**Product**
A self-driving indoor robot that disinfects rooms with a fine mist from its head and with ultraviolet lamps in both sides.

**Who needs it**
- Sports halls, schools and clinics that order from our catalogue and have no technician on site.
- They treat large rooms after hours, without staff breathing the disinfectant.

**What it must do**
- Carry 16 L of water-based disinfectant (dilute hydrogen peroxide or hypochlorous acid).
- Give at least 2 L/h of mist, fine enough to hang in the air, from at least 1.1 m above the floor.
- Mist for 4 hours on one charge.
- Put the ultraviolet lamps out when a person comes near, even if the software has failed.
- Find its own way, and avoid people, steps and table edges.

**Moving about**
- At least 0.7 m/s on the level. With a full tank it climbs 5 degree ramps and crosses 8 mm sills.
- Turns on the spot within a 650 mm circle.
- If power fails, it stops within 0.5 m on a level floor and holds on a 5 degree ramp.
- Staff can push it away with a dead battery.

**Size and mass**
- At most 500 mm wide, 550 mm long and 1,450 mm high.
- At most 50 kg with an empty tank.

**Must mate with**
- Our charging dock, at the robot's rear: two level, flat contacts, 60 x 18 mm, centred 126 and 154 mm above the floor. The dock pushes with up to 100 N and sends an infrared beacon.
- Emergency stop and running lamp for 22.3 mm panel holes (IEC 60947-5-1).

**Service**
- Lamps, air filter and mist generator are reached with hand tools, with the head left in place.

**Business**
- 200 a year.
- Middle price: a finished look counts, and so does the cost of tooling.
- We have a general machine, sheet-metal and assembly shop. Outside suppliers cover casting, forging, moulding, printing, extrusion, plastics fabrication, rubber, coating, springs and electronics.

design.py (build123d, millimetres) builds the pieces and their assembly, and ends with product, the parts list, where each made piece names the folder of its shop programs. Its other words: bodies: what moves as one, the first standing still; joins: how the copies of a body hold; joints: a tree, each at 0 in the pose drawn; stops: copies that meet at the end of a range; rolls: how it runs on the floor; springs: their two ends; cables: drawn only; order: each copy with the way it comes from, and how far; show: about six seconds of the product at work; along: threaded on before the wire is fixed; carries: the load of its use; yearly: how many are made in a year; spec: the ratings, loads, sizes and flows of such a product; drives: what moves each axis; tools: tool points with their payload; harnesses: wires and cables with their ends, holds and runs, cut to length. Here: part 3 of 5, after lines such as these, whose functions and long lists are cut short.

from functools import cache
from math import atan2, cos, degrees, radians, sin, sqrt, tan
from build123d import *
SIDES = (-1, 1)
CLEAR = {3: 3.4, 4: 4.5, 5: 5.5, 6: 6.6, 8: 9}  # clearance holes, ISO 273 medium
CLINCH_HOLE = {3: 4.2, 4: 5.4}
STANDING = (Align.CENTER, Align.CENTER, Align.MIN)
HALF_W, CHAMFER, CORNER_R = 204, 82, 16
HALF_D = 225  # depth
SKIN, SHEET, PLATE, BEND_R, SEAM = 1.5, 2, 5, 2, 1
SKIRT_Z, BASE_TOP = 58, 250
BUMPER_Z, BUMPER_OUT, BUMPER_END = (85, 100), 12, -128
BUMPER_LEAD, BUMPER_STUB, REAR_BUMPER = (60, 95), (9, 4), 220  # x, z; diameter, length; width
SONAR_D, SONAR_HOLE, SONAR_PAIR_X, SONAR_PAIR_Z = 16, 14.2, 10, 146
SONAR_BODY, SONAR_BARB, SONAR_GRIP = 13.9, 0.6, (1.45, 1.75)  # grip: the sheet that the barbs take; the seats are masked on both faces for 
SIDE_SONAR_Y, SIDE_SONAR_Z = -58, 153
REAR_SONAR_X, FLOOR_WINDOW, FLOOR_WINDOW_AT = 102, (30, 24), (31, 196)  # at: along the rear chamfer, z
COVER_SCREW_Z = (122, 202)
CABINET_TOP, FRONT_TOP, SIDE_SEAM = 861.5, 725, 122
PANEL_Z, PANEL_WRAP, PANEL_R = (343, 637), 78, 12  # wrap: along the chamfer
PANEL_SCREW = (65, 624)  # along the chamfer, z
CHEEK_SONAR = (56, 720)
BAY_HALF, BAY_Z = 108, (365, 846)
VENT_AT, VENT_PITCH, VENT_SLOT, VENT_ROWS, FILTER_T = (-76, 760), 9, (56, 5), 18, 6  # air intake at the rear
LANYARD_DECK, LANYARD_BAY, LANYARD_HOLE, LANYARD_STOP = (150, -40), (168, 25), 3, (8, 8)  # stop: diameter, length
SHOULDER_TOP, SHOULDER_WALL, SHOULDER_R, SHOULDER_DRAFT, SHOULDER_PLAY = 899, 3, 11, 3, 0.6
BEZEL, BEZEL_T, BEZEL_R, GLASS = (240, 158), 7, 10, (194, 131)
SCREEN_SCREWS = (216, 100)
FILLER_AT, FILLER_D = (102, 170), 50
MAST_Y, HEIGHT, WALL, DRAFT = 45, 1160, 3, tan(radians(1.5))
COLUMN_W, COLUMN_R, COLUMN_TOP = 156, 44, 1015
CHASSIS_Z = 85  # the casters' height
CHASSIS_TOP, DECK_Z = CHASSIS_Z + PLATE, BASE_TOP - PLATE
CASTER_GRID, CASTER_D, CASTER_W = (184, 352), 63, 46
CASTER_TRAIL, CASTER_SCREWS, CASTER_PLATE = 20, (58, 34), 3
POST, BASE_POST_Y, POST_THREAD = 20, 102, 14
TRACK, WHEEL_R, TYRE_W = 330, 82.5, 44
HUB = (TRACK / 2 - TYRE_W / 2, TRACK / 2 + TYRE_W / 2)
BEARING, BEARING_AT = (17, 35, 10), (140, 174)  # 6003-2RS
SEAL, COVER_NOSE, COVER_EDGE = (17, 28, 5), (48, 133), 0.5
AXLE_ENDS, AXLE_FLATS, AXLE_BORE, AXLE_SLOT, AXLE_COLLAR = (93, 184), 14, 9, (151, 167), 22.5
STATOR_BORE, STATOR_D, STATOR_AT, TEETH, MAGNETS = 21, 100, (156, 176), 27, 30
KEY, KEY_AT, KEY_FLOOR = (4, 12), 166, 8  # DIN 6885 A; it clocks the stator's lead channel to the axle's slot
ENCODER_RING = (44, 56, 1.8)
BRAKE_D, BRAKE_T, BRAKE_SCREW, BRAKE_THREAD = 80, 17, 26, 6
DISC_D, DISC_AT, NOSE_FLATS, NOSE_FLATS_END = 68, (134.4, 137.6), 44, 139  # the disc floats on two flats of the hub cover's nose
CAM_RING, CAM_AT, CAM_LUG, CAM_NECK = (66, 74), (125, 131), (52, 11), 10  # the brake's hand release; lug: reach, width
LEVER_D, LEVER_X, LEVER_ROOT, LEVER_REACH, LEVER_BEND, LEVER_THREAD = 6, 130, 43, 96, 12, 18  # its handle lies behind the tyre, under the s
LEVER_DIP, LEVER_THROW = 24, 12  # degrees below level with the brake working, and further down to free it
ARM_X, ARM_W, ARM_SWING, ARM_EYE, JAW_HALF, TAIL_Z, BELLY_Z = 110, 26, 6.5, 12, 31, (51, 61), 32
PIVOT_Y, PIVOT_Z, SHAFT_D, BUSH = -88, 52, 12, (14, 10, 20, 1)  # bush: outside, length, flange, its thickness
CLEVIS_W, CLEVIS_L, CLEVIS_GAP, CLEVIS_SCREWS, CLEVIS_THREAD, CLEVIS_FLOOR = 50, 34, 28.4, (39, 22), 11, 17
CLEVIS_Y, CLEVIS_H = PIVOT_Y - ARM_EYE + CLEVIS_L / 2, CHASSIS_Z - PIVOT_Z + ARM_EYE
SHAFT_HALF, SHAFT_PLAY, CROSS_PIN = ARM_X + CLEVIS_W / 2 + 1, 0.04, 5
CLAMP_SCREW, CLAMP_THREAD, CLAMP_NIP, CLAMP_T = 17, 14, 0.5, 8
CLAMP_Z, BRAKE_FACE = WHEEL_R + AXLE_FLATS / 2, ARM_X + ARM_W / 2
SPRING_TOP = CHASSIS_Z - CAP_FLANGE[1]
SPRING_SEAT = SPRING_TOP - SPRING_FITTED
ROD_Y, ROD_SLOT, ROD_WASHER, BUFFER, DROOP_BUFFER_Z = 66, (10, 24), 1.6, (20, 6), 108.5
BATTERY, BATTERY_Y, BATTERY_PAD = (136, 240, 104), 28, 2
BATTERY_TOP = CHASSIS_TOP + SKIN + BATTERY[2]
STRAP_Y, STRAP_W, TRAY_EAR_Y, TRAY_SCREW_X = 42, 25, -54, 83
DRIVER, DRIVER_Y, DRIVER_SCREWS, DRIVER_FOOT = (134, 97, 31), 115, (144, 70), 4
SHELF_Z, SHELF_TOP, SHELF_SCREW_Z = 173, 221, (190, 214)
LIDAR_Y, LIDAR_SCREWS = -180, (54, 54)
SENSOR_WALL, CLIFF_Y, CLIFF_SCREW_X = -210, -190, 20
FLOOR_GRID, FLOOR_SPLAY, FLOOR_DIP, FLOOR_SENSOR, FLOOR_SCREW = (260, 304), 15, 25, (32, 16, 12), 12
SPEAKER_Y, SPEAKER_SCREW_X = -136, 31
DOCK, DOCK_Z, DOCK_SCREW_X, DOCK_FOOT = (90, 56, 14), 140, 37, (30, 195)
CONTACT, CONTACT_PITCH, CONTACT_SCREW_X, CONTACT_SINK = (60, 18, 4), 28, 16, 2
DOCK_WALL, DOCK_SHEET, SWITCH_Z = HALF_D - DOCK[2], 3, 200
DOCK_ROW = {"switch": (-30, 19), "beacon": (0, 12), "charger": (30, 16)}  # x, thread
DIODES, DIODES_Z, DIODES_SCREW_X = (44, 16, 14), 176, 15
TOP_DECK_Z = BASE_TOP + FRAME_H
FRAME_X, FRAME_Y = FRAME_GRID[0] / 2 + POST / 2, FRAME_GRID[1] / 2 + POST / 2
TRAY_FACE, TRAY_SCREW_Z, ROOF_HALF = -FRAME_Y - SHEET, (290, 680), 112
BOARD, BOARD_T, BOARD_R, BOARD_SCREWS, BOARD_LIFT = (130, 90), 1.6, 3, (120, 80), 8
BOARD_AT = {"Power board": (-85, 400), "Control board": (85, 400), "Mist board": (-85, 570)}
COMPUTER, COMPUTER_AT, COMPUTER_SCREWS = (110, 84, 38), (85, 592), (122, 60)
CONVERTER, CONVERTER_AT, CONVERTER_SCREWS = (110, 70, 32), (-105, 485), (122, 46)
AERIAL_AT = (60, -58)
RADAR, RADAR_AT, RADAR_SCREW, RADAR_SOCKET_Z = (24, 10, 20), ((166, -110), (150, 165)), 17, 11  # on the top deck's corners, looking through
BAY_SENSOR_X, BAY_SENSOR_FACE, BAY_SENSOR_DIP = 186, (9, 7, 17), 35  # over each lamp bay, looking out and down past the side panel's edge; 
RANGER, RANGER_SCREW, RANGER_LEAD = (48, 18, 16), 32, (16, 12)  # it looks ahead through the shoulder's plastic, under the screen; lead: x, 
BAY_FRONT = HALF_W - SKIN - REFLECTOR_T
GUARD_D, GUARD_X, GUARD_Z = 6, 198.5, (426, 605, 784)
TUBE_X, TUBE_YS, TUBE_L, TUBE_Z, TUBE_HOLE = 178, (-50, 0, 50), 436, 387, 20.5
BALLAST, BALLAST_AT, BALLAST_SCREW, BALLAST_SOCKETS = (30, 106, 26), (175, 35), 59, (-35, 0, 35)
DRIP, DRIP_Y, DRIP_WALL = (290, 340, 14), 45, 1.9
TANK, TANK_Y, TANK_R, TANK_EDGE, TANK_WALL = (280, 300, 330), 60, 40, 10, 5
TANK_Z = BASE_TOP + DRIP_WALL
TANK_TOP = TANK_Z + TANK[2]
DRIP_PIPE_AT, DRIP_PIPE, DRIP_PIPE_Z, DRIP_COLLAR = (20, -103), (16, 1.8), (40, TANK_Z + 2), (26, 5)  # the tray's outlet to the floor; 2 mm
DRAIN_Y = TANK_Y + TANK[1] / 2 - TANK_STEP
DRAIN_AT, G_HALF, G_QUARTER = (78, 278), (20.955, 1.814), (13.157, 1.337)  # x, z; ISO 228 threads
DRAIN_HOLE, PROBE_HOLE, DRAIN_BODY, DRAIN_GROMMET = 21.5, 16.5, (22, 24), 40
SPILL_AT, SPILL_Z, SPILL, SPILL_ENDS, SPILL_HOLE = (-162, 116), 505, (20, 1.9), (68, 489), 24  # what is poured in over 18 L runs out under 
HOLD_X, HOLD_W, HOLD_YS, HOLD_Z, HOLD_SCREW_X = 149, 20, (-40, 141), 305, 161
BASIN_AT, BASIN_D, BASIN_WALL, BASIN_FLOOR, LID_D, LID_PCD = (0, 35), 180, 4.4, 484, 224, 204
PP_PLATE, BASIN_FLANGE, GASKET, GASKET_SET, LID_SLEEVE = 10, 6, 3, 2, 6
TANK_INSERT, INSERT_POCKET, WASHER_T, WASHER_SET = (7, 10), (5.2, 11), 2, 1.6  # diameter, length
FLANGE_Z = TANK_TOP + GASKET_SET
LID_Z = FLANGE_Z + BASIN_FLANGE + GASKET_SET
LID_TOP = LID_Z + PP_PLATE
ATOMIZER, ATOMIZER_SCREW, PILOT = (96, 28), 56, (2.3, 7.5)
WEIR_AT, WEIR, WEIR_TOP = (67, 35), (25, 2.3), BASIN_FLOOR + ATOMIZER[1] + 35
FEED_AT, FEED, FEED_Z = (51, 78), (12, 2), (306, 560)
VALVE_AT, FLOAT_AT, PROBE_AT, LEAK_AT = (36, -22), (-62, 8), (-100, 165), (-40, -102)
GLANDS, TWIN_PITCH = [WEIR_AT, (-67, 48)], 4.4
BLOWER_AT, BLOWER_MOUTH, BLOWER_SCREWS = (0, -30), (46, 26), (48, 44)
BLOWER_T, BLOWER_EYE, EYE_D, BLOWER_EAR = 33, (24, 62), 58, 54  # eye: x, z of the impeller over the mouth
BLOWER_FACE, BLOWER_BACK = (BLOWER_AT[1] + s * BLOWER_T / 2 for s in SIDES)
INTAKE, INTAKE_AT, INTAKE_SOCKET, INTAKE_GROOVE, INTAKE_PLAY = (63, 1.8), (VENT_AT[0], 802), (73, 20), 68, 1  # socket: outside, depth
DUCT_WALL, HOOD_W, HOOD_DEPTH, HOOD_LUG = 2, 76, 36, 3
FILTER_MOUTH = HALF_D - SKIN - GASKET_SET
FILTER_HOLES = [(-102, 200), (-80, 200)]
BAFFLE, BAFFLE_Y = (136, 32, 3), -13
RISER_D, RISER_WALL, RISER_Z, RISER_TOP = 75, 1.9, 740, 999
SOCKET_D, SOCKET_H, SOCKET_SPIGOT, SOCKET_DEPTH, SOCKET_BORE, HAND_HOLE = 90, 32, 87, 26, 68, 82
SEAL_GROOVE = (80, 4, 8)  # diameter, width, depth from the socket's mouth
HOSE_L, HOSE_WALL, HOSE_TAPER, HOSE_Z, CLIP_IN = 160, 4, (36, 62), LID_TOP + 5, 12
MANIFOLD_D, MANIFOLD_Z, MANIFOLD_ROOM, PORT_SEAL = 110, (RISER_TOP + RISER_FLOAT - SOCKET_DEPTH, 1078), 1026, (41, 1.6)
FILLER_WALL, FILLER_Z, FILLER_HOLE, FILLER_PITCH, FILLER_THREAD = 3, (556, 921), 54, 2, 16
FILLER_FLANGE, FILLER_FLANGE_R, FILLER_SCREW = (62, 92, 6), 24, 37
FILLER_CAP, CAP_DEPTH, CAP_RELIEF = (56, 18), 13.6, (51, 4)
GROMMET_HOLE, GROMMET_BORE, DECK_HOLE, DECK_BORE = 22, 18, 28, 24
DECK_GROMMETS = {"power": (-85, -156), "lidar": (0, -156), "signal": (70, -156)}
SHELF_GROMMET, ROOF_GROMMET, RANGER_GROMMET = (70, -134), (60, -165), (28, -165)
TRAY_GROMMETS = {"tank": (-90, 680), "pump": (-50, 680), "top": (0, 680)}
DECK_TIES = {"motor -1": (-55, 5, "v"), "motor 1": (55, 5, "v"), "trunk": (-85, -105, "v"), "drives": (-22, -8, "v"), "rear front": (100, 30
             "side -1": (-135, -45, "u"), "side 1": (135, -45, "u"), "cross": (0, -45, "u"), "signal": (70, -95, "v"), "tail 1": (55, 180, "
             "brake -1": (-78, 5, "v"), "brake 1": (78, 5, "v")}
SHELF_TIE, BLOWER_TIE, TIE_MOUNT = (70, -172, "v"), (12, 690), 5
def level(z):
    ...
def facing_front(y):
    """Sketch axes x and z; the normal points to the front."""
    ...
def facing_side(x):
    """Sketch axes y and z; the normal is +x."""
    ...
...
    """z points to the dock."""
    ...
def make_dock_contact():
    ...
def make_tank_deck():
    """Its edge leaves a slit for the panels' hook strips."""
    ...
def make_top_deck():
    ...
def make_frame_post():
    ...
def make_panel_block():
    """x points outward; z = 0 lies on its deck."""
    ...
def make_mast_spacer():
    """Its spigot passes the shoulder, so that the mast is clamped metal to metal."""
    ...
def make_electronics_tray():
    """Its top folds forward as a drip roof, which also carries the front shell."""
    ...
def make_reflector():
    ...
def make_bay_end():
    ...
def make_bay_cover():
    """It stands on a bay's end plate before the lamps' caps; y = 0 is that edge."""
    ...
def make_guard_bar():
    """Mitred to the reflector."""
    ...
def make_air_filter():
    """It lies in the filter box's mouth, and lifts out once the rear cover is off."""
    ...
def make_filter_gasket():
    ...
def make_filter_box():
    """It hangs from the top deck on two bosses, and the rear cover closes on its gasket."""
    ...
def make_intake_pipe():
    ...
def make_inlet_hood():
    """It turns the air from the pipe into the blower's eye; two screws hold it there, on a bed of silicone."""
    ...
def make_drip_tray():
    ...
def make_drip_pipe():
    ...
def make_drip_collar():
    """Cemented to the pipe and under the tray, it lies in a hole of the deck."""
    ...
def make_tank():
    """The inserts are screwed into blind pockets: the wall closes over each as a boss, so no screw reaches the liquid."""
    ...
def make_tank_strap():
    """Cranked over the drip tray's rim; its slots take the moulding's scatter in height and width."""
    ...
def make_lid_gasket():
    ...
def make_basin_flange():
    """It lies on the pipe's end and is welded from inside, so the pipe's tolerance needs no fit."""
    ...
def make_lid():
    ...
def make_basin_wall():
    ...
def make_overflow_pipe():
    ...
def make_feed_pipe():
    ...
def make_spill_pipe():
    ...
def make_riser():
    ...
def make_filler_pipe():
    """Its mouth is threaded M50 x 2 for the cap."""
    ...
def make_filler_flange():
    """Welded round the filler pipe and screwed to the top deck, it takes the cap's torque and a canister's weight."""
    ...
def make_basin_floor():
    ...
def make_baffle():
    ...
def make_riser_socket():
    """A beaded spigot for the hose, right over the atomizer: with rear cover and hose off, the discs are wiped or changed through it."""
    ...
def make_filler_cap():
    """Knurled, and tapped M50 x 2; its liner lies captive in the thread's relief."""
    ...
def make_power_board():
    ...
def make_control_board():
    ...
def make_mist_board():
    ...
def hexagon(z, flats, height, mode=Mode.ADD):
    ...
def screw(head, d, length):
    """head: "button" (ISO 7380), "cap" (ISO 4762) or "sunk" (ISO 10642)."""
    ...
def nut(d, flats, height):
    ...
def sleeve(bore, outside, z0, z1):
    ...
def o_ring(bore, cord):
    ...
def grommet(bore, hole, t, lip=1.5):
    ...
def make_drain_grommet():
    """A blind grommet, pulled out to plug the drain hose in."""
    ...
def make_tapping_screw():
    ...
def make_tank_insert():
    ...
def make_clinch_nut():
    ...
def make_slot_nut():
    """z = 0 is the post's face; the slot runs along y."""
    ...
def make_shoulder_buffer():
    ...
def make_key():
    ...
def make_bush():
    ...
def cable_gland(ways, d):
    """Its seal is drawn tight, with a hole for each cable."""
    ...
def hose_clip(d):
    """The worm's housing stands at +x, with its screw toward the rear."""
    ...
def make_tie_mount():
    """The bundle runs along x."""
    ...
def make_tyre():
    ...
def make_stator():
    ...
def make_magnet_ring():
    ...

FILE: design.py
def make_encoder_board():
    with BuildPart() as p:
        tube(AXLE_COLLAR + 0.1, 58, STATOR_AT[0] - 1.6, STATOR_AT[0])
        for xs, half in (((0, 30), 7), ((-KEY_FLOOR - KEY[0] - 0.5, 0), KEY[0] / 2 + 0.2)):  # ways for the leads and the key
            block(xs, (-half, half), (STATOR_AT[0] - 2, STATOR_AT[0]), Mode.SUBTRACT)
        pads(level(STATOR_AT[0] - 1.6), ring(25, 6)[1:5], (5, 5), 0.5, -1.8)
    return p.part


def make_brake():
    """Magnet, armature and end plate round the disc; its bore is piloted on the axle. The hand release comes out by either of two slots, whose ends stop it."""
    r, bore, nose, end = BRAKE_D / 2, BEARING[0] / 2 + 0.05, COVER_NOSE[0] / 2 + 2, BRAKE_FACE + BRAKE_T
    with BuildPart() as p:
        turned([(bore, BRAKE_FACE), (r, BRAKE_FACE, 1), (r, end, 1), (nose, end), (nose, COVER_NOSE[1] - 1), (bore, COVER_NOSE[1] - 1, 0.5)])
        tube(COVER_NOSE[0], DISC_D + 2, DISC_AT[0] - 0.2, DISC_AT[1] + 0.2, Mode.SUBTRACT)
        holes(level(BRAKE_FACE), BRAKE_HOLES, 4, BRAKE_THREAD)
        tube(CAM_RING[0] - 0.1, CAM_RING[1] + 0.4, CAM_AT[0] - 0.1, CAM_AT[1] + 0.1, Mode.SUBTRACT)
        with BuildSketch(level(CAM_AT[0] - 0.1)):
            for start in (90 + LEVER_DIP, -90 - LEVER_DIP - LEVER_THROW):
                with PolarLocations(r, 2, start, LEVER_THROW, endpoint=True):
                    Rectangle(BRAKE_D - CAM_RING[0] - 2, CAM_NECK)
        extrude(amount=CAM_AT[1] - CAM_AT[0] + 0.2, mode=Mode.SUBTRACT)
    return p.part


def make_brake_cam():
    """The ball ramp that draws the armature back, with a detent at each end; x is its tapped lug."""
    reach, half = CAM_LUG[0], CAM_LUG[1] / 2
    with BuildPart() as p:
        tube(*CAM_RING, *CAM_AT)
        block((CAM_RING[0] / 2 + 1, reach), (-CAM_NECK / 2, CAM_NECK / 2), CAM_AT)
        block((BRAKE_D / 2 + 0.5, reach), (-half, half), (LEVER_X - half, LEVER_X + half))
        holes(facing_side(reach), [(0, LEVER_X)], LEVER_D, LEVER_ROOT - 2 - reach)
    return p.part


def make_brake_disc():
    with BuildPart() as p:
        bosses(level(DISC_AT[0]), [(0, 0)], DISC_D, DISC_AT[1] - DISC_AT[0])
        with BuildSketch(level(DISC_AT[0])):
            Circle(COVER_NOSE[0] / 2 + 0.1)
            Rectangle(NOSE_FLATS + 0.1, DISC_D, mode=Mode.INTERSECT)
        extrude(amount=DISC_AT[1] - DISC_AT[0], mode=Mode.SUBTRACT)
    return p.part


def make_caster_plate():
    with BuildPart() as p:
        pads(level(CHASSIS_Z), [(0, 0)], (CASTER_SCREWS[0] + 16, CASTER_SCREWS[1] + 16), 6, -CASTER_PLATE)
        holes(level(CHASSIS_Z), grid(*CASTER_SCREWS), CLEAR[6], -CASTER_PLATE)
        turned([(0, 64), (6, 64), (6, 76), (21, 76), (21, CHASSIS_Z - 1), (0, CHASSIS_Z - 1)])
    return p.part


def make_caster_fork():
    axle = (CASTER_TRAIL, CASTER_D / 2)
    with BuildPart() as p:
        turned([(0, 66), (18, 66), (21, 70), (21, 76), (0, 76)])
        prism(facing_side(-5), [(-15, 67), (-12, 40, 8), (axle[0] + 4, axle[1] - 16, 8), (axle[0] + 14, axle[1] + 4, 8), (16, 67)], 10)
        holes(level(76), [(0, 0)], 12.1, -12.2)
        holes(facing_side(-5), [axle], 8.1, 10)
    return p.part


def make_caster_wheel():
    r, half = CASTER_D / 2, CASTER_W / 2
    side = [(4, 5.2), (10, 5.2), (10, 6), (r, 6, 2), (r, half, 4), (r - 8, half), (r - 10, half - 3), (8, half - 3), (7, half - 1), (0, half - 1)]
    with BuildPart() as p:
        turned(side + [(c[0], -c[1], *c[2:]) for c in side[::-1]])
    return p.part


BATTERY_SOCKET, BATTERY_BACK = (-BATTERY[0] / 2, -66, 170), BATTERY_Y + BATTERY[1] / 2
BATTERY_PORTS = {"enable": (-45, 165, 7.8, 6.2), "charge": (-45, 118, 10.6, 5.6), "can": (52, 165, 10.4, 6.2)}  # on its back: x, z, width, height
DRIVER_FACE, DRIVER_ROWS = DRIVER_Y - DRIVER[1] / 2, (DECK_Z - 13, DECK_Z - 24)
DRIVER_SOCKETS = {"power": (-14, 0, 16, 8.8), "can": (14, 0, 12.9, 6.2),  # x, row, width, height
                  **{f"{name} {s}": (s * x, *rest) for s in SIDES for name, x, *rest in (("phases", 57, 0, 12.2, 6), ("encoder", 38, 0, 16.4, 5), ("brake", 48, 1, 7.8, 6.2))}}
COMPUTER_ROW = TRAY_FACE - 16
COMPUTER_SOCKETS = {"lidar": (-42, -1, 13, 6), "power": (-18, -1, 8.4, 9), "serial": (8, -1, 10.4, 6.2), "audio": (34, -1, 7.8, 6.2), "screen": (-25, 1, 9.4, 3.8), "aerial": (5, 1, 6.6, 6.6),
                    "radar": (-45, 1, 9.4, 3.8)}


def make_battery():
    with BuildPart() as p:
        pads(level(BATTERY_TOP), [(0, BATTERY_Y)], BATTERY[:2], 6, -BATTERY[2])
        fillet(p.edges().group_by(Axis.Z)[0] + p.edges().group_by(Axis.Z)[-1], 3)
        windows(facing_side(BATTERY_SOCKET[0]), [BATTERY_SOCKET[1:]], (21.6, 10.6), 1, 10)
        bosses(facing_side(BATTERY_SOCKET[0]), ring(5.5, 2, 0, BATTERY_SOCKET[1:]), 4.5, 10)
        for x, z, w, h in BATTERY_PORTS.values():
            windows(facing_front(BATTERY_BACK), [(x, z)], (w, h), 0.5, 6)
    return p.part


def make_motor_driver():
    with BuildPart() as p:
        pads(level(DECK_Z), [(0, DRIVER_Y)], (DRIVER_SCREWS[0] + 10, DRIVER[1]), 3, -DRIVER_FOOT)
        pads(level(DECK_Z), [(0, DRIVER_Y)], DRIVER[:2], 2, -DRIVER[2])
        windows(level(DECK_Z - DRIVER[2]), [(10 * k, DRIVER_Y) for k in range(-5, 6)], (5, 80), 1, 3)
        holes(level(DECK_Z), DRIVER_HOLES, CLEAR[4], -DRIVER_FOOT)
        for x, row, w, h in DRIVER_SOCKETS.values():
            windows(facing_front(DRIVER_FACE), [(x, DRIVER_ROWS[row])], (w, h), 0.5, -8)
        bosses(facing_front(DRIVER_FACE), ring(3.6, 2, 0, (DRIVER_SOCKETS["power"][0], DRIVER_ROWS[0])), 3.5, -8)
    return p.part


def make_computer():
    face = facing_front(TRAY_FACE)
    with BuildPart() as p:
        pads(face, [COMPUTER_AT], (COMPUTER_SCREWS[0] + 10, COMPUTER[1]), 3, 2)
        pads(face, [COMPUTER_AT], COMPUTER[:2], 3, COMPUTER[2])
        windows(face.offset(COMPUTER[2]), [(COMPUTER_AT[0] + 8 * k, COMPUTER_AT[1]) for k in range(-6, 7)], (5, COMPUTER[1] + 10), 1, -8)
        holes(face, COMPUTER_HOLES, CLEAR[4], 2)
        for x, way, w, h in COMPUTER_SOCKETS.values():
            windows(level(COMPUTER_AT[1] + way * COMPUTER[1] / 2), [(COMPUTER_AT[0] + x, COMPUTER_ROW)], (w, h), 0.5, -way * 12)
    return p.part


def make_converter():
    face = facing_front(TRAY_FACE)
    with BuildPart() as p:
        pads(face, [CONVERTER_AT], (CONVERTER_SCREWS[0] + 10, CONVERTER[1]), 3, 2)
        pads(face, [CONVERTER_AT], CONVERTER[:2], 3, CONVERTER[2])
        windows(face.offset(CONVERTER[2]), [(CONVERTER_AT[0] + 10 * k, CONVERTER_AT[1]) for k in range(-4, 5)], (6, CONVERTER[1] + 10), 1, -8)
        holes(face, CONVERTER_HOLES, CLEAR[4], 2)
    return p.part


LIDAR_Z = SHELF_Z + SHEET
LIDAR_SOCKET = (0, LIDAR_Y + 42, LIDAR_Z + 13)


def make_lidar():
    with BuildPart() as p:
        pads(level(0), [(0, 7)], (70, 84), 10, 13)
        turned([(0, 13), (33, 13), (33, 17), (31.5, 18), (30, 36), (31, 37), (31, 41, 2), (0, 41)])
        holes(level(0), grid(*LIDAR_SCREWS), 3, 7)
        windows(level(13), [(0, LIDAR_SOCKET[1] - LIDAR_Y)], (10.4, 5), 0.5, -5)
    return p.part

def make_sonar_pair():
    """z points forward from its bracket."""
    reach = HALF_D + SENSOR_WALL + 0.5
    with BuildPart() as p:
        pads(level(0), [(0, 0)], (48, 22), 2, 6)
        bosses(level(0), ring(SONAR_PAIR_X, 2), SONAR_D, reach)
        holes(level(reach), ring(SONAR_PAIR_X, 2), SONAR_D - 4, -1.5)
        holes(level(0), ring(2 * SONAR_PAIR_X, 2), 3, 5)
        windows(level(0), [(0, 0)], (10.4, 5), 0.5, 4.5)
    return p.part


SONAR_DEPTH = 12


def make_sonar():
    """Clips into its hole by two sprung barbs, whose sloping shoulders take up the sheet's thickness."""
    r = SONAR_BODY / 2
    with BuildPart() as p:
        turned([(0, -SONAR_DEPTH), (r - 0.5, -SONAR_DEPTH), (r, 0.5 - SONAR_DEPTH), (r, 0), (8.5, 0), (8, 1.5), (5.5, 1.5), (5.5, 1), (0, 1)])
        for s in SIDES:
            prism(facing_front(1.5), [(s * (r - 0.5), -SONAR_GRIP[0]), (s * r, -SONAR_GRIP[0]), (s * (r + SONAR_BARB), -SONAR_GRIP[1]), (s * (r - 0.5), -SONAR_GRIP[1] - 6)], 3)
        windows(level(-SONAR_DEPTH), [(0, 0)], (8.4, 5), 0.5, 4.5)
    return p.part


def make_cliff_sensor():
    with BuildPart() as p:
        pads(level(0), [(0, 0)], (2 * CLIFF_SCREW_X + 10, 12), 3, 2)
        pads(level(0), [(0, 0)], (28, 18), 2, 13)
        holes(level(0), ring(CLIFF_SCREW_X, 2), CLEAR[4], 2)
        windows(level(13), [(0, 0)], (8.4, 5), 0.5, -4.5)
    return p.part


def make_floor_sensor():
    """z is its beam."""
    with BuildPart() as p:
        pads(level(0), [(0, 0)], FLOOR_SENSOR[:2], 2, FLOOR_SENSOR[2])
        holes(level(FLOOR_SENSOR[2]), ring(4, 2), 6, -1)
        holes(level(0), ring(FLOOR_SCREW, 2), 3, 5)
        windows(level(0), [(0, 0)], (8.4, 5), 0.5, 4.5)
    return p.part


def make_presence_sensor():
    """It looks along -y."""
    with BuildPart() as p:
        pads(level(0), [(0, 0)], (2 * RADAR_SCREW + 8, 8), 4, 2)
        pads(level(0), [(0, 0)], RADAR[:2], 2, RADAR[2])
        holes(level(0), ring(RADAR_SCREW, 2), CLEAR[3], 2)
        windows(facing_front(RADAR[1] / 2), [(0, RADAR_SOCKET_Z)], (10.4, 5), 0.5, 4.5)
    return p.part


def make_bay_sensor():
    """Its aerial, the slanted face, looks along -y and down."""
    (foot, z0, z1), back = BAY_SENSOR_FACE, RADAR[1] / 2
    brow = foot + (z1 - z0) * tan(radians(BAY_SENSOR_DIP))
    with BuildPart() as p:
        pads(level(0), [(0, 0)], (2 * RADAR_SCREW + 8, 8), 4, 2)
        prism(facing_side(-RADAR[0] / 2), [(back, 0), (back, RADAR[2]), (3 - brow, RADAR[2]), (-brow, z1), (-foot, z0), (-back, 0)], RADAR[0])
        holes(level(0), ring(RADAR_SCREW, 2), CLEAR[3], 2)
        windows(facing_front(back), [(0, RADAR_SOCKET_Z)], (10.4, 5), 0.5, 4.5)
    return p.part


def make_obstacle_radar():
    """It looks along -y."""
    with BuildPart() as p:
        pads(level(0), [(0, 0)], (2 * RANGER_SCREW + 12, 12), 6, 2)
        pads(level(0), [(0, 0)], RANGER[:2], 2, RANGER[2])
        holes(level(0), ring(RANGER_SCREW, 2), CLEAR[4], 2)
    return p.part


def make_charge_diodes():
    with BuildPart() as p:
        pads(level(0), [(0, 0)], DIODES[:2], 2, DIODES[2])
        holes(level(0), ring(DIODES_SCREW_X, 2), 3, 6)
    return p.part


def make_speaker():
    with BuildPart() as p:
        pads(level(0), [(0, 0)], (2 * SPEAKER_SCREW_X + 10, 14), 7, 3)
        turned([(0, 0), (24, 0), (24, 4), (15, 13), (15, 22), (0, 22)])
        turned([(0, 0), (20, 0), (6, 8), (0, 6)], Mode.SUBTRACT)
        holes(level(0), ring(SPEAKER_SCREW_X, 2), CLEAR[4], 3)
    return p.part


def bumper_stub(end):
    """The rubber stub that carries a switching edge's socket through the cover."""
    bosses(facing_front(end * HALF_D), [BUMPER_LEAD], BUMPER_STUB[0], end * BUMPER_STUB[1])
    windows(facing_front(end * (HALF_D - BUMPER_STUB[1])), [BUMPER_LEAD], (6.4, 5), 0.5, -end * 4.5)


def make_bumper():
    with BuildPart() as p:
        prism(level(BUMPER_Z[0]), octagon(-BUMPER_OUT), BUMPER_Z[1] - BUMPER_Z[0])
        fillet(p.edges().group_by(Axis.Z)[0] + p.edges().group_by(Axis.Z)[-1], 4)
        prism(level(BUMPER_Z[0]), octagon(), BUMPER_Z[1] - BUMPER_Z[0], Mode.SUBTRACT)
        block((-2 * HALF_W, 2 * HALF_W), (BUMPER_END, 2 * HALF_D), (0, BASE_TOP), Mode.SUBTRACT)
        bumper_stub(-1)
    return p.part


def make_rear_bumper():
    with BuildPart() as p:
        prism(facing_side(-REAR_BUMPER / 2), [(HALF_D, BUMPER_Z[0]), *[(HALF_D + BUMPER_OUT, z, 4) for z in BUMPER_Z], (HALF_D, BUMPER_Z[1])], REAR_BUMPER)
        bumper_stub(1)
    return p.part


SWITCH_DEPTH, STOP_DEPTH, LAMP_DEPTH = 24, 38, 30


def dock_row_unit(name, face):
    """Main switch, beacon receiver or charging socket: a threaded barrel with a collar, whose middle stands at that height."""
    r = DOCK_ROW[name][1] / 2
    with BuildPart() as p:
        turned([(0, -SWITCH_DEPTH), (r - 1, -SWITCH_DEPTH), (r - 1, -12), (r, -12), (r, 0), (r + 2, 0), (r + 2, 11), (r - 1.5, 11), (r - 1.5, face), (0, face)])
    return p.part


def make_stop_button():
    with BuildPart() as p:
        turned([(0, -STOP_DEPTH), (10, -STOP_DEPTH), (10, -14), (11, -14), (11, 0), (15, 0), (15, 6), (13, 7), (13, 9), (18, 10), (18, 23, 3), (0, 24)])
    return p.part


def make_running_lamp():
    with BuildPart() as p:
        turned([(0, -LAMP_DEPTH), (10, -LAMP_DEPTH), (10, -14), (11, -14), (11, 0), (20.5, 0), (20.5, 11), (19.5, 11), (19.5, 12), (20.5, 12), (19, 33, 11), (0, 34)])
    return p.part


SCREEN_BACK, SCREEN_BOX, DISPLAY = 24, (186, 110), (176, 108)
SCREEN_SOCKET = (30, -SCREEN_BOX[1] / 2 + 50, -SCREEN_BACK)


def make_screen():
    """z = 0 is the fascia's face; the glass lies flush with the bezel."""
    with BuildPart() as p:
        pads(level(-SHOULDER_WALL), [(0, 0)], GLASS, 3.5, SHOULDER_WALL + BEZEL_T)
        pads(level(-SHOULDER_WALL), [(0, 0)], (SCREEN_SCREWS[0] + 10, GLASS[1] + 6), 4, -2)
        pads(level(-SHOULDER_WALL), [(0, 0)], SCREEN_BOX, 4, SHOULDER_WALL - SCREEN_BACK)
        holes(level(0), grid(*SCREEN_SCREWS), CLEAR[3], -10)
        windows(level(BEZEL_T), [(0, 3)], (DISPLAY[0] + 2.4, DISPLAY[1] + 2.4), 0.5, -3)
        windows(level(-SCREEN_BACK), [SCREEN_SOCKET[:2]], (9.4, 3.8), 0.5, 7)
    return p.part


def make_display():
    with BuildPart() as p:
        pads(level(BEZEL_T), [(0, 3)], DISPLAY, 0.5, -3)
    return p.part


def make_aerial():
    with BuildPart() as p:
        pads(level(0), [(0, 0)], (70, 22), 6, 7)
    return p.part


def make_uv_tube():
    with BuildPart() as p:
        Cylinder(7.5, TUBE_L - 2 * 16, align=STANDING)
    return p.part


def make_tube_cap():
    with BuildPart() as p:
        turned([(0, -6), (4, -6), (4, 0), (9.5, 0), (9.5, 30), (7.55, 30), (7.55, 16), (0, 16)])
    return p.part


HOLDER_TAIL = 8


def lamp_holder(reach):
    """Silicone body whose barb plugs into the end plate, and which grips the tube's cap."""
    r = TUBE_HOLE / 2
    with BuildPart() as p:
        turned([(0, -HOLDER_TAIL), (r + 2, -HOLDER_TAIL, 2), (r + 2, -SKIN), (r + 0.3, -SKIN), (r + 0.3, 0), (r + 1, 0.3), (r - 0.7, 4), (r - 0.7, reach), (3.85, reach), (3.85, reach - 7), (0, reach - 7)])
    return p.part


def make_ballast():
    with BuildPart() as p:
        pads(level(0), [(0, 0)], (BALLAST[0] - 10, 2 * BALLAST_SCREW + 12), 3, 2)
        pads(level(0), [(0, 0)], BALLAST[:2], 2, BALLAST[2])
        holes(level(0), ring(BALLAST_SCREW, 2, 90), CLEAR[4], 2)
        windows(level(BALLAST[2]), [(0, y) for y in BALLAST_SOCKETS], (10.2, 10.2), 0.5, -9)
    return p.part


def make_atomizer():
    with BuildPart() as p:
        pads(level(0), [(0, 0)], (14, 2 * ATOMIZER_SCREW + 12), 7, 3)
        turned([(0, 0), (ATOMIZER[0] / 2, 0), (ATOMIZER[0] / 2, ATOMIZER[1], 2), (0, ATOMIZER[1])])
        holes(level(ATOMIZER[1]), ring(28, 6, 30), 25, -1)  # retaining rings
        holes(level(ATOMIZER[1]), ring(28, 6, 30), 17, -4)  # discs
        holes(level(0), ring(ATOMIZER_SCREW, 2, 90), 3.3, 3)
    return p.part


PUMP_TOP, PUMP_H, VALVE_H = FEED_Z[0], 42, 40  # the pump hangs 7 clear of the tank's floor, which scatters by 4.5


def make_pump():
    with BuildPart() as p:
        pads(level(PUMP_TOP), [(50, 56)], (42, 66), 14, -PUMP_H)
        bosses(level(PUMP_TOP), [FEED_AT], 18, 14)
        holes(level(PUMP_TOP), [FEED_AT], FEED[0] - 0.1, 14)
        holes(level(PUMP_TOP), [FEED_AT], 8, -34)
        holes(facing_side(FEED_AT[0]), [(FEED_AT[1], PUMP_TOP - 32)], 12, -30)
    return p.part


def make_return_valve():
    with BuildPart() as p:
        turned([(2.5, 8), (G_QUARTER[0] / 2, 8), (G_QUARTER[0] / 2, 0), (11, 0), (11, -20), (5, -20), (5, -26), (2.5, -26)])
        bosses(facing_side(-6), [(0, -12)], 20, -VALVE_H + 6)
    return p.part


def float_probe(thread, wall_t, floats):
    """A reed stem screwed in from outside; its slim floats pass the hole."""
    with BuildPart() as p:
        hexagon(0, thread + 6, 8)
        bosses(level(0), [(0, 0)], thread, -wall_t)
        bosses(level(0), [(0, 0)], thread / 2.5, -floats[-1] - 14)
        for depth in floats:
            bosses(level(10 - depth), [(0, 0)], thread - 2, -20)
    return p.part


LEAK_H = 14


def make_leak_sensor():
    with BuildPart() as p:
        pads(level(0), [(0, 0)], (36, 12), 2, LEAK_H)
        block((-6, 6), (-6, 6), (0, 1), Mode.SUBTRACT)
    return p.part


def make_drain_coupling():
    """Its mouth lies 12 inside the rear cover, and drips into the tray."""
    r, mouth = DRAIN_BODY[0] / 2, DRAIN_BODY[1]
    with BuildPart() as p:
        hexagon(0, 26, 5)
        turned([(0, -15), (G_HALF[0] / 2, -15), (G_HALF[0] / 2, 0), (r, 0), (r, mouth, 1), (0, mouth)])
        holes(level(mouth), [(0, 0)], 13, 3 - mouth)  # the poppet between the two bores opens for the hose's plug
        holes(level(-15), [(0, 0)], 13, 15)
    return p.part


def make_spill_elbow():
    """x points down the pipe."""
    reach, seat = -SPILL_AT[0] - TANK[0] / 2 - WASHER_SET, SPILL_Z - SPILL_ENDS[1]
    with BuildPart() as p:
        hexagon(0, 26, 5)
        turned([(0, -15), (G_HALF[0] / 2, -15), (G_HALF[0] / 2, 0), (11, 0), (11, reach), (0, reach)])
        bosses(facing_side(-13), [(0, reach)], 26, seat + 33)
        holes(level(-15), [(0, 0)], 15, 15 + reach)
        holes(facing_side(-9), [(0, reach)], 16, seat + 9)
        holes(facing_side(seat), [(0, reach)], SPILL[0] - 0.2, 20)
    return p.part


def make_duckbill():
    """Its lips stay shut against the blower's 3 mbar, and open under 100 mm of liquid."""
    r = SPILL[0] / 2 + 2
    with BuildPart() as p:
        bosses(level(-20), [(0, 0)], 2 * r, 34)
        prism(facing_side(-r), [(-r, 14), (-r, -2), (-1.5, -20), (1.5, -20), (r, -2), (r, 14)], 2 * r, Mode.INTERSECT)
        turned([(0, 14), (r - 2.5, 14), (r - 2.5, 0), (r - 4, 0), (0, -17)], Mode.SUBTRACT)
    return p.part


def make_riser_hose():
    inside = [(SOCKET_D / 2 - 0.2, 0), (SOCKET_D / 2 - 0.2, HOSE_TAPER[0]), (RISER_D / 2 - 0.2, HOSE_TAPER[1]), (RISER_D / 2 - 0.2, HOSE_L)]
    with BuildPart() as p:
        turned(inside + [(r + HOSE_WALL + 0.2, z) for r, z in inside[::-1]])
    return p.part


def make_blower():
    with BuildPart() as p:
        pads(level(0), [(0, 0)], (BLOWER_SCREWS[0] + 12, BLOWER_SCREWS[1] + 10), 4, 3)
        block((-25, 25), (-BLOWER_T / 2, BLOWER_T / 2), (0, BLOWER_EYE[1]))
        bosses(facing_front(BLOWER_T / 2), [BLOWER_EYE], 97, BLOWER_T)
        pads(facing_front(-BLOWER_T / 2), [BLOWER_EYE], (2 * BLOWER_EAR + 10, 10), 5, -10)
        holes(facing_front(-BLOWER_T / 2), ring(BLOWER_EAR, 2, 0, BLOWER_EYE), PILOT[0], -10)
        holes(facing_front(14), [BLOWER_EYE], 92, 28)
        holes(facing_front(0), [BLOWER_EYE], EYE_D, 17)
        windows(level(0), [(0, 0)], BLOWER_MOUTH, 5, BLOWER_EYE[1] - 8)
        bosses(facing_front(14), [BLOWER_EYE], 36, 24)
        with BuildSketch(facing_front(14)):
            with Locations(BLOWER_EYE), PolarLocations(33, 16):
                Rectangle(9, 1.2, rotation=30)
        extrude(amount=25)
        holes(level(0), grid(*BLOWER_SCREWS), 3.3, 3)
    return p.part


# ---------------------------------------------------------------- assembly

def each(piece, places):
    return [place * piece for place in places]


if __name__ == "__main__":
    here, mast, over = Location(), Pos(0, MAST_Y, 0), Rot(180, 0, 0)
    sides = [Rot(0, 0, 180), here]  # copy 1 at -x, copy 2 at +x
    hubs = [Plane((0, 0, WHEEL_R), x_dir=(0, 0, 1), z_dir=(s, 0, 0)).location for s in SIDES]
    pivots = [Plane((s * ARM_X, PIVOT_Y, PIVOT_Z), x_dir=(0, 0, -1), z_dir=(s, 0, 0)).location for s in SIDES]
    casters = on(level(0), CASTERS)
    levers = [hub * Rot(0, 0, -s * (90 + LEVER_DIP)) for s, hub in zip(SIDES, hubs)]
    ledges = [cheek(s).location * Pos(s * PANEL_SCREW[0], PANEL_SCREW[1]) for s in SIDES]
    rear = lambda y: Plane((0, y, 0), x_dir=(-1, 0, 0), z_dir=(0, 1, 0))
    both = lambda places: [side * place for side in sides for place in places]
    tray, tray_back = facing_front(TRAY_FACE), facing_front(-FRAME_Y)
    roof = FRONT_TOP - SKIN - SHEET
    nozzles = [mast * nozzle_plane(s).location for s in SIDES]
    blocks = SIDE_BLOCKS + REAR_BLOCKS + LOW_BLOCKS
    drain, probe = Pos(DRAIN_AT[0], 0, DRAIN_AT[1]) * rear(DRAIN_Y).location, Pos(*PROBE_AT, TANK_TOP)
    spill = Plane((-TANK[0] / 2, SPILL_AT[1], SPILL_Z), x_dir=(0, 0, -1), z_dir=(-1, 0, 0)).location
    dock_row = {name: Pos(x, 0, SWITCH_Z) * rear(DOCK_WALL).location for name, (x, _) in DOCK_ROW.items()}
    behind = Pos(0, 0, -DOCK_SHEET) * over
    squeezed = [(WASHER_SET + s * WASHER_T) / 2 for s in SIDES]
    mouth, neck, rod_head = Pos(*FILLER_AT, FILLER_Z[1]), TOP_DECK_Z + PLATE + FILLER_FLANGE[2], DROOP_BUFFER_Z + BUFFER[1]

    assembly = Compound(children=[
        Pos(0, 0, CHASSIS_Z) * make_chassis_plate(),  # Chassis plate-1
        *each(make_caster_plate(), casters),  # Caster plate
        *each(make_caster_fork(), casters),  # Caster fork
        *each(make_caster_wheel(), [c * Pos(0, CASTER_TRAIL, CASTER_D / 2) * Rot(0, 90, 0) for c in casters]),  # Caster wheel
        *each(screw("button", 5, 8), below(CHASSIS_Z - CASTER_PLATE, CASTER_HOLES)),  # Caster screw
        *each(make_base_post(), on(level(CHASSIS_TOP), BASE_POSTS)),  # Base post
        *each(screw("button", 6, 16), below(CHASSIS_Z, BASE_POSTS) + on(level(BASE_TOP), BASE_POSTS)),  # Post screw

        *each(make_clevis(), below(CHASSIS_Z, [(s * ARM_X, CLEVIS_Y) for s in SIDES])),  # Clevis
        *each(screw("cap", 5, 14), on(level(CHASSIS_TOP), CLEVIS_HOLES)),  # Clevis screw
        *each(make_swing_arm(), [Pos(s * ARM_X, 0, 0) for s in SIDES]),  # Swing arm
        *each(make_bush(), [p * turn * Pos(0, 0, -CLEVIS_GAP / 2) for p in pivots for turn in (here, over)]),  # Bush
        pivots[1] * Pos(0, 0, -ARM_X) * make_cross_shaft(),  # Cross shaft-1
        *each(sleeve(CROSS_PIN - 2, CROSS_PIN + 0.04, -ARM_EYE, ARM_EYE), [Pos(p.position) for p in pivots]),  # Cross pin
        *each(make_spring(), on(level(SPRING_SEAT), SPRINGS)),  # Spring
        *each(make_spring_cap(), on(level(SPRING_TOP), SPRINGS)),  # Spring cap
        *each(sleeve(7.7, BUFFER[0], 0, BUFFER[1]), on(level(TAIL_Z[1]), RODS) + on(level(DROOP_BUFFER_Z), RODS)),  # Buffer
        *each(sleeve(8.4, 16, 0, ROD_WASHER), on(level(rod_head), RODS)),  # Rod washer
        *each(screw("cap", 8, 70), on(level(rod_head + ROD_WASHER), RODS)),  # Stop rod
        *each(nut(8, 13, 4), below(TAIL_Z[0], RODS)),  # Rod nut
        *each(make_axle_clamp(), [Pos(s * ARM_X, 0, CLAMP_Z) for s in SIDES]),  # Axle clamp
        *each(screw("cap", 6, 20), [Pos(s * ARM_X, 0, 0) * p for s in SIDES for p in on(level(CLAMP_Z + CLAMP_T), CLAMP_HOLES)]),  # Clamp screw

        *each(make_brake(), hubs),  # Brake
        *each(make_brake_disc(), hubs),  # Brake disc
        *each(make_brake_cam(), levers),  # Brake cam
        *each(make_release_lever(), levers),  # Release lever
        *each(nut(LEVER_D, 10, 3), [p * Pos(CAM_LUG[0], 0, LEVER_X) * Rot(0, 90, 0) for p in levers]),  # Lever nut
        *each(screw("button", 4, 30), [h * p for h in hubs for p in below(BRAKE_FACE - ARM_W, BRAKE_HOLES)]),  # Brake screw
        *each(make_key(), hubs),  # Key
        *each(make_axle(), hubs),  # Axle
        *each(sleeve(5, AXLE_BORE + 0.9, AXLE_ENDS[0], AXLE_ENDS[0] + 8), hubs),  # Lead seal
        *each(make_stator(), hubs),  # Stator
        *each(make_encoder_board(), hubs),  # Encoder board
        *each(sleeve(*ENCODER_RING[:2], 0, ENCODER_RING[2]), [h * Pos(0, 0, BEARING_AT[0] + BEARING[2]) for h in hubs]),  # Encoder ring
        *each(make_magnet_ring(), hubs),  # Magnet ring
        *each(make_drum(), hubs),  # Drum
        *each(make_hub_cover(), hubs),  # Hub cover
        *each(sleeve(BEARING[0], 22.8, 0, BEARING[2]), [h * Pos(0, 0, z) for h in hubs for z in BEARING_AT]),  # Bearing inner ring
        *each(sleeve(23, BEARING[1], 0, BEARING[2]), [h * Pos(0, 0, z) for h in hubs for z in BEARING_AT]),  # Bearing outer ring
        *each(sleeve(SEAL[0], SEAL[1] + 0.2, 0, SEAL[2]), [h * Pos(0, 0, COVER_NOSE[1] + 0.5) for h in hubs]),  # Lip seal
        *each(screw("cap", 3, 12), [h * p for h in hubs for p in below(HUB[0], HUB_HOLES)]),  # Hub screw
        *each(make_tyre(), hubs),  # Tyre

        Pos(0, 0, CHASSIS_TOP) * make_battery_tray(),  # Battery tray-1
        here * make_battery(),  # Battery-1
        Pos(0, STRAP_Y, BATTERY_TOP - 0.15) * make_battery_pad(),  # Battery pad-1
        Pos(0, STRAP_Y, CHASSIS_TOP + SKIN) * make_battery_strap(),  # Battery strap-1
        *each(screw("button", 5, 8), on(level(CHASSIS_TOP + SKIN), TRAY_EAR_HOLES) + on(level(BASE_TOP + SKIN), HOLD_FOOT_HOLES)),  # Bracket screw
        *each(screw("button", 4, 12), below(CHASSIS_Z, STRAP_HOLES + DOCK_FOOT_HOLES)),  # Chassis screw
        here * make_sensor_bracket(),  # Sensor bracket-1
        facing_front(SENSOR_WALL).location * Pos(0, SONAR_PAIR_Z) * make_sonar_pair(),  # Sonar pair-1
        Pos(0, CLIFF_Y, CHASSIS_TOP + SHEET) * make_cliff_sensor(),  # Cliff sensor-1
        *each(make_floor_bracket(), FLOOR_BRACKETS),  # Floor bracket
        *each(make_floor_sensor(), FLOOR_SENSORS),  # Floor sensor
        *each(screw("button", 4, 6), below(DECK_Z - SHEET, FLOOR_HOLES)),  # Floor screw
        Pos(0, SPEAKER_Y, CHASSIS_TOP) * make_speaker(),  # Speaker-1
        here * make_lidar_shelf(),  # Lidar shelf-1
        Pos(0, LIDAR_Y, LIDAR_Z) * make_lidar(),  # Lidar-1
        *each(screw("button", 3, 6), on(rear(SENSOR_WALL + SHEET), SONAR_PAIR_HOLES) + below(SHELF_Z, LIDAR_HOLES) + on(tray_back.offset(BOARD_LIFT + SHEET + BOARD_T), BOARD_HOLES)
              + [f * p for f in FLOOR_SENSORS for p in below(-SHEET, ring(FLOOR_SCREW, 2))] + on(level(TOP_DECK_Z + PLATE + 2), RADAR_HOLES)),  # Small screw
        *each(screw("button", 4, 8), on(level(CHASSIS_TOP + SHEET + 2), CLIFF_HOLES) + on(level(CHASSIS_TOP + 3), SPEAKER_HOLES) + on(facing_front(-BASE_POST_Y - POST / 2 - SHEET), SHELF_HOLES)
              + below(DECK_Z - DRIVER_FOOT, DRIVER_HOLES) + on(level(BASE_TOP + 2), BALLAST_HOLES) + on(tray.offset(2), COMPUTER_HOLES + CONVERTER_HOLES)),  # Unit screw
        here * make_dock_bracket(),  # Dock bracket-1
        rear(DOCK_WALL).location * Pos(0, DOCK_Z) * make_dock_block(),  # Dock block-1
        *each(make_dock_contact(), on(rear(HALF_D - CONTACT_SINK), [(0, DOCK_Z + s * CONTACT_PITCH / 2) for s in SIDES])),  # Dock contact
        *each(screw("sunk", 4, 25), on(rear(HALF_D - CONTACT_SINK + CONTACT[2]), CONTACT_HOLES)),  # Contact screw
        *each(nut(4, 7, 3.2), on(facing_front(DOCK_WALL), CONTACT_HOLES) + on(facing_front(DOCK_WALL - 4), CONTACT_HOLES[2:])
              + on(facing_front(HALF_D - CONTACT_SINK), CONTACT_HOLES)),  # Contact nut
        *each(screw("button", 4, 12), on(facing_front(DOCK_WALL - DOCK_SHEET), DOCK_HOLES)),  # Dock screw
        dock_row["switch"] * dock_row_unit("switch", 12),  # Main switch-1
        dock_row["switch"] * behind * nut(19, 22, 3),  # Switch nut-1
        dock_row["beacon"] * dock_row_unit("beacon", 14),  # Beacon receiver-1
        dock_row["beacon"] * behind * nut(12, 17, 3),  # Receiver nut-1
        dock_row["charger"] * dock_row_unit("charger", 2),  # Charging socket-1
        dock_row["charger"] * behind * nut(16, 19, 3),  # Socket nut-1
        facing_front(DOCK_WALL - DOCK_SHEET).location * Pos(0, DIODES_Z) * make_charge_diodes(),  # Charge diodes-1
        *each(screw("button", 3, 8), on(rear(DOCK_WALL), DIODES_HOLES)),  # Diode screw

        Pos(0, 0, DECK_Z) * make_tank_deck(),  # Tank deck-1
        here * make_motor_driver(),  # Motor driver-1
        *each(grommet(DECK_BORE, DECK_HOLE, PLATE), on(level(DECK_Z), DECK_GROMMETS.values())),  # Deck grommet
        *each(grommet(GROMMET_BORE, GROMMET_HOLE, SHEET), [Pos(*SHELF_GROMMET, SHELF_Z), Pos(*ROOF_GROMMET, roof), *on(tray_back, TRAY_GROMMETS.values()), Pos(*RANGER_GROMMET, roof)]),  # Grommet
        *each(make_tie_mount(), [Pos(x, y, DECK_Z) * over * Rot(0, 0, 90 * (way == "v")) for x, y, way in DECK_TIES.values()]
              + [Pos(BLOWER_TIE[0], BLOWER_BACK, BLOWER_TIE[1]) * Rot(-90, 0, 0)]),  # Tie mount
        *each(make_frame_post(), on(level(BASE_TOP), FRAME_POSTS)),  # Frame post
        *each(make_slot_nut(), on(tray_back, TRAY_HOLES)),  # Slot nut
        *each(screw("button", 5, 8), on(tray.offset(1), TRAY_HOLES)),  # Slot screw
        *each(sleeve(5.3, 10, 0, 1), on(tray, TRAY_HOLES) + on(level(COLUMN_TOP + WALL), PORT_HOLES)),  # Washer
        Pos(0, 0, TOP_DECK_Z) * make_top_deck(),  # Top deck-1
        *each(make_mast_spacer(), on(level(TOP_DECK_Z + PLATE), MAST_HOLES)),  # Mast spacer
        *each(screw("button", 5, 16), below(DECK_Z, FRAME_POSTS) + on(level(TOP_DECK_Z + PLATE), FRAME_POSTS) + below(TOP_DECK_Z, MAST_HOLES)),  # Frame screw
        *each(make_shoulder_buffer(), on(level(TOP_DECK_Z + PLATE), PROPS)),  # Shoulder buffer
        *each(make_panel_block(), blocks),  # Panel block
        *each(screw("button", 4, 12), on(level(TOP_DECK_Z + PLATE), TOP_BLOCK_HOLES) + below(DECK_Z, LOW_BLOCK_HOLES)),  # Block screw
        Pos(*AERIAL_AT, TOP_DECK_Z + PLATE) * make_aerial(),  # Aerial-1
        *each(make_presence_sensor(), RADARS),  # Presence sensor
        *each(make_bay_sensor(), BAY_SENSORS),  # Bay sensor
        here * make_electronics_tray(),  # Electronics tray-1
        *each(sleeve(3, CLINCH_HOLE[3], 0, BOARD_LIFT + SHEET), on(tray_back, BOARD_HOLES)),  # Standoff

        *each(make_clinch_nut(), [p * over for p in on(tray_back, COMPUTER_HOLES)] + below(roof, ROOF_HOLES) + [p * Pos(0, 0, -2 * SKIN) * over for p in ledges]
              + [p * over for p in on(tray_back, CONVERTER_HOLES)] + on(level(CHASSIS_TOP + 2 * SKIN), STRAP_HOLES) + on(level(CHASSIS_TOP + DOCK_SHEET), DOCK_FOOT_HOLES)
              + below(roof, RANGER_HOLES)),  # Clinch nut
        tray.location * Pos(*BOARD_AT["Power board"], BOARD_LIFT) * make_power_board(),  # Power board-1
        tray.location * Pos(*BOARD_AT["Control board"], BOARD_LIFT) * make_control_board(),  # Control board-1
        tray.location * Pos(*BOARD_AT["Mist board"], BOARD_LIFT) * make_mist_board(),  # Mist board-1
        here * make_computer(),  # Computer-1
        here * make_converter(),  # Converter-1

        Pos(0, DRIP_Y, BASE_TOP) * make_drip_tray(),  # Drip tray-1
        Pos(*DRIP_PIPE_AT, DRIP_PIPE_Z[0]) * make_drip_pipe(),  # Drip pipe-1
        Pos(*DRIP_PIPE_AT, BASE_TOP - DRIP_COLLAR[1]) * make_drip_collar(),  # Drip collar-1
        Pos(*LEAK_AT, TANK_Z) * make_leak_sensor(),  # Leak sensor-1
        here * make_tank(),  # Tank-1
        *each(make_tank_insert(), TANK_INSERTS),  # Tank insert
        *each(make_tank_strap(), [Pos(0, y, BASE_TOP) * side for side in sides for y in HOLD_YS]),  # Tank strap
        *each(screw("button", 4, 8), [p * Pos(0, 0, SKIN) for p in HOLD_SEATS]),  # Strap screw
        drain * Pos(0, 0, WASHER_SET) * make_drain_coupling(),  # Drain coupling-1
        facing_front(HALF_D).location * Pos(*DRAIN_AT) * make_drain_grommet(),  # Drain grommet-1
        spill * Pos(0, 0, WASHER_SET) * make_spill_elbow(),  # Spill elbow-1
        Pos(*SPILL_AT, SPILL_ENDS[0]) * make_spill_pipe(),  # Spill pipe-1
        Pos(*SPILL_AT, SPILL_ENDS[0]) * make_duckbill(),  # Duckbill-1
        *each(grommet(SPILL[0] - 0.6, SPILL_HOLE, PLATE), [Pos(*SPILL_AT, z) for z in (CHASSIS_Z, DECK_Z)]),  # Spill grommet
        *each(sleeve(21, 26, *squeezed), (drain, spill)),  # Drain washer
        *each(nut(G_HALF[0], 26, 7), [p * Pos(0, 0, -TANK_WALL) * over for p in (drain, spill)]),  # Drain nut
        probe * Pos(0, 0, WASHER_SET) * float_probe(16, 14, (116, 300)),  # Level probe-1
        probe * sleeve(16, 22, *squeezed),  # Probe washer-1
        probe * Pos(0, 0, -TANK_WALL) * over * nut(16, 22, 6),  # Probe nut-1
        *each(make_lid_gasket(), [Pos(0, 0, z - (GASKET + GASKET_SET) / 2) for z in (FLANGE_Z, LID_Z)]),  # Lid gasket
        Pos(0, 0, FLANGE_Z) * make_basin_flange(),  # Basin flange-1
        Pos(*BASIN_AT, BASIN_FLOOR) * make_basin_wall(),  # Basin wall-1
        Pos(0, 0, BASIN_FLOOR - PP_PLATE) * make_basin_floor(),  # Basin floor-1
        Pos(*WEIR_AT, WEIR_TOP) * over * make_overflow_pipe(),  # Overflow pipe-1
        Pos(*FEED_AT, FEED_Z[0]) * make_feed_pipe(),  # Feed pipe-1
        here * make_pump(),  # Pump-1
        Pos(*VALVE_AT, BASIN_FLOOR - PP_PLATE) * make_return_valve(),  # Return valve-1
        Pos(*MAST_AT, BASIN_FLOOR) * make_atomizer(),  # Atomizer-1
        *each(make_tapping_screw(), on(level(BASIN_FLOOR + 3), ATOMIZER_HOLES) + on(level(LID_TOP + 3), BLOWER_HOLES) + on(facing_front(BLOWER_FACE - HOOD_LUG), HOOD_HOLES)),  # Tapping screw
        Pos(0, 0, LID_Z) * make_lid(),  # Lid-1
        facing_front(BAFFLE_Y + BAFFLE[2]).location * Pos(0, LID_Z) * make_baffle(),  # Baffle-1
        Pos(*MAST_AT, LID_TOP) * make_riser_socket(),  # Riser socket-1
        Pos(*BLOWER_AT, LID_TOP) * make_blower(),  # Blower-1
        here * make_inlet_hood(),  # Inlet hood-1
        INTAKE_SOCKETS[0].offset(INTAKE_PLAY).location * make_intake_pipe(),  # Intake pipe-1
        *each(o_ring(62, 3), [p.offset(INTAKE_SOCKET[1] - SEAL_GROOVE[2]).location for p in INTAKE_SOCKETS]),  # Intake seal
        here * make_filter_box(),  # Filter box-1
        *each(sleeve(4, 5, -7, 0), on(level(TOP_DECK_Z), FILTER_HOLES)),  # Box insert
        facing_front(FILTER_MOUTH + GASKET).location * Pos(*VENT_AT) * make_filter_gasket(),  # Filter gasket-1
        Pos(*GLANDS[0], LID_TOP) * cable_gland(ring(TWIN_PITCH / 2, 2, 90), 3),  # Twin gland-1
        Pos(*GLANDS[1], LID_TOP) * cable_gland([(0, 0)], 6),  # Gland-1
        Pos(*FLOAT_AT, LID_TOP) * float_probe(10, PP_PLATE, (68,)),  # Basin float-1
        *each(sleeve(4.3, LID_SLEEVE, 0, LID_TOP - TANK_TOP), on(level(TANK_TOP), LID_HOLES)),  # Lid sleeve
        *each(sleeve(4.3, 12, 0, 1), on(level(LID_TOP), LID_HOLES) + on(level(neck), FILLER_HOLES)),  # Lid washer
        *each(screw("button", 4, 30), on(level(LID_TOP + 1), LID_HOLES)),  # Lid screw
        Pos(*MAST_AT, HOSE_Z) * make_riser_hose(),  # Riser hose-1
        Pos(*MAST_AT, HOSE_Z + CLIP_IN) * Rot(0, 180, 40) * hose_clip(SOCKET_D + 2 * HOSE_WALL),  # Lower hose clip-1
        Pos(*MAST_AT, HOSE_Z + HOSE_L - CLIP_IN) * hose_clip(RISER_D + 2 * HOSE_WALL),  # Upper hose clip-1
        Pos(*MAST_AT, RISER_Z) * make_riser(),  # Riser-1
        Pos(*MAST_AT, TOP_DECK_Z) * grommet(RISER_D - 0.6, RISER_D + 5, PLATE),  # Riser grommet-1
        Pos(*MAST_AT, MANIFOLD_Z[0] + SEAL_GROOVE[2]) * o_ring(74, 3),  # Riser seal-1
        Pos(*FILLER_AT, FILLER_Z[0]) * make_filler_pipe(),  # Filler pipe-1
        Pos(*FILLER_AT, TOP_DECK_Z + PLATE) * make_filler_flange(),  # Filler flange-1
        *each(screw("button", 4, 12), on(level(neck + 1), FILLER_HOLES) + on(level(TOP_DECK_Z + PLATE), FILTER_HOLES)),  # Deck screw
        Pos(*FILLER_AT, TANK_TOP - TANK_WALL) * grommet(FILLER_D - 0.6, FILLER_HOLE, TANK_WALL),  # Filler grommet-1
        Pos(*FILLER_AT, SHOULDER_TOP - SHOULDER_WALL) * grommet(FILLER_D - 0.6, FILLER_HOLE, SHOULDER_WALL),  # Shoulder grommet-1
        mouth * Pos(0, 0, WASHER_SET - CAP_DEPTH) * make_filler_cap(),  # Filler cap-1
        mouth * sleeve(40, FILLER_D, *squeezed),  # Cap liner-1

        *each(make_reflector(), sides),  # Reflector
        *each(make_bay_end(), both([Pos(0, 0, BAY_Z[0] - SKIN), Pos(0, 0, BAY_Z[1])])),  # Bay end
        *each(make_bay_cover(), both([facing_side(BAY_FRONT - SHEET / 2).location * Pos(0, z) * Rot(0, 0, turn) for z, turn in zip(BAY_Z, (0, 180))])),  # Bay cover
        *each(make_guard_bar(), both([Pos(GUARD_X, 0, z) * Rot(90, 0, 0) for z in GUARD_Z])),  # Guard bar
        *each(lamp_holder(TUBE_Z - BAY_Z[0]), on(level(BAY_Z[0]), TUBES)),  # Tube socket
        *each(make_uv_tube(), on(level(TUBE_Z + 16), TUBES)),  # UV tube
        *each(make_tube_cap(), on(level(TUBE_Z), TUBES) + below(TUBE_Z + TUBE_L, TUBES)),  # Tube cap
        *each(lamp_holder(BAY_Z[1] - TUBE_Z - TUBE_L), below(BAY_Z[1], TUBES)),  # Tube keeper
        *each(make_ballast(), [Pos(s * BALLAST_AT[0], BALLAST_AT[1], BASE_TOP) for s in SIDES]),  # Ballast
        *each(sleeve(1.5, LANYARD_STOP[0], 0, LANYARD_STOP[1]), both([Pos(*LANYARD_DECK, TOP_DECK_Z + PLATE), *below(BAY_Z[1], [LANYARD_BAY])])),  # Lanyard stop

        here * make_front_base_cover(),  # Front base cover-1
        here * make_rear_base_cover(),  # Rear base cover-1
        here * make_bumper(),  # Bumper-1
        here * make_rear_bumper(),  # Rear bumper-1
        *each(screw("button", 4, 10), both(on(facing_side(HALF_W), [(s * BASE_POST_Y, z) for s in SIDES for z in COVER_SCREW_Z])) + below(SHOULDER_TOP - SHOULDER_WALL, COLLAR_HOLES)),  # Cover screw
        *each(make_sonar(), [side * facing_side(HALF_W).location * Pos(s * SIDE_SONAR_Y, SIDE_SONAR_Z) for s, side in zip(SIDES, sides)]
              + [cheek(s).location * Pos(s * CHEEK_SONAR[0], CHEEK_SONAR[1]) * Rot(0, 0, 180) for s in SIDES]
              + on(rear(HALF_D), [(-s * REAR_SONAR_X, SIDE_SONAR_Z) for s in SIDES])),  # Sonar
        here * make_front_shell(),  # Front shell-1
        RANGER_SEAT * make_obstacle_radar(),  # Obstacle radar-1
        *each(screw("button", 4, 10), on(level(FRONT_TOP + 2), RANGER_HOLES)),  # Radar screw
        *each(make_panel_ledge(), [p * Pos(0, 0, -1.5 * SKIN) * Rot(0, 90 - 90 * s, 0) for s, p in zip(SIDES, ledges)]),  # Panel ledge
        here * make_access_panel(),  # Access panel-1
        *each(make_side_panel(), sides),  # Side panel
        here * make_rear_cover(),  # Rear cover-1
        facing_front(HALF_D - SKIN).location * Pos(*VENT_AT) * make_air_filter(),  # Air filter-1
        *each(make_hook_strip(), on(rear(SKIN - HALF_D), [(0, BASE_TOP), (0, PANEL_Z[0])]) + both(on(facing_side(HALF_W - 2 * SKIN), [(0, BASE_TOP)]))),  # Hook strip
        *each(screw("button", 4, 8), ledges + on(level(FRONT_TOP), ROOF_HOLES) + [b * BLOCK_SCREW for b in blocks]),  # Panel screw

        here * make_shoulder(),  # Shoulder-1
        FASCIA.location * make_bezel(),  # Bezel-1
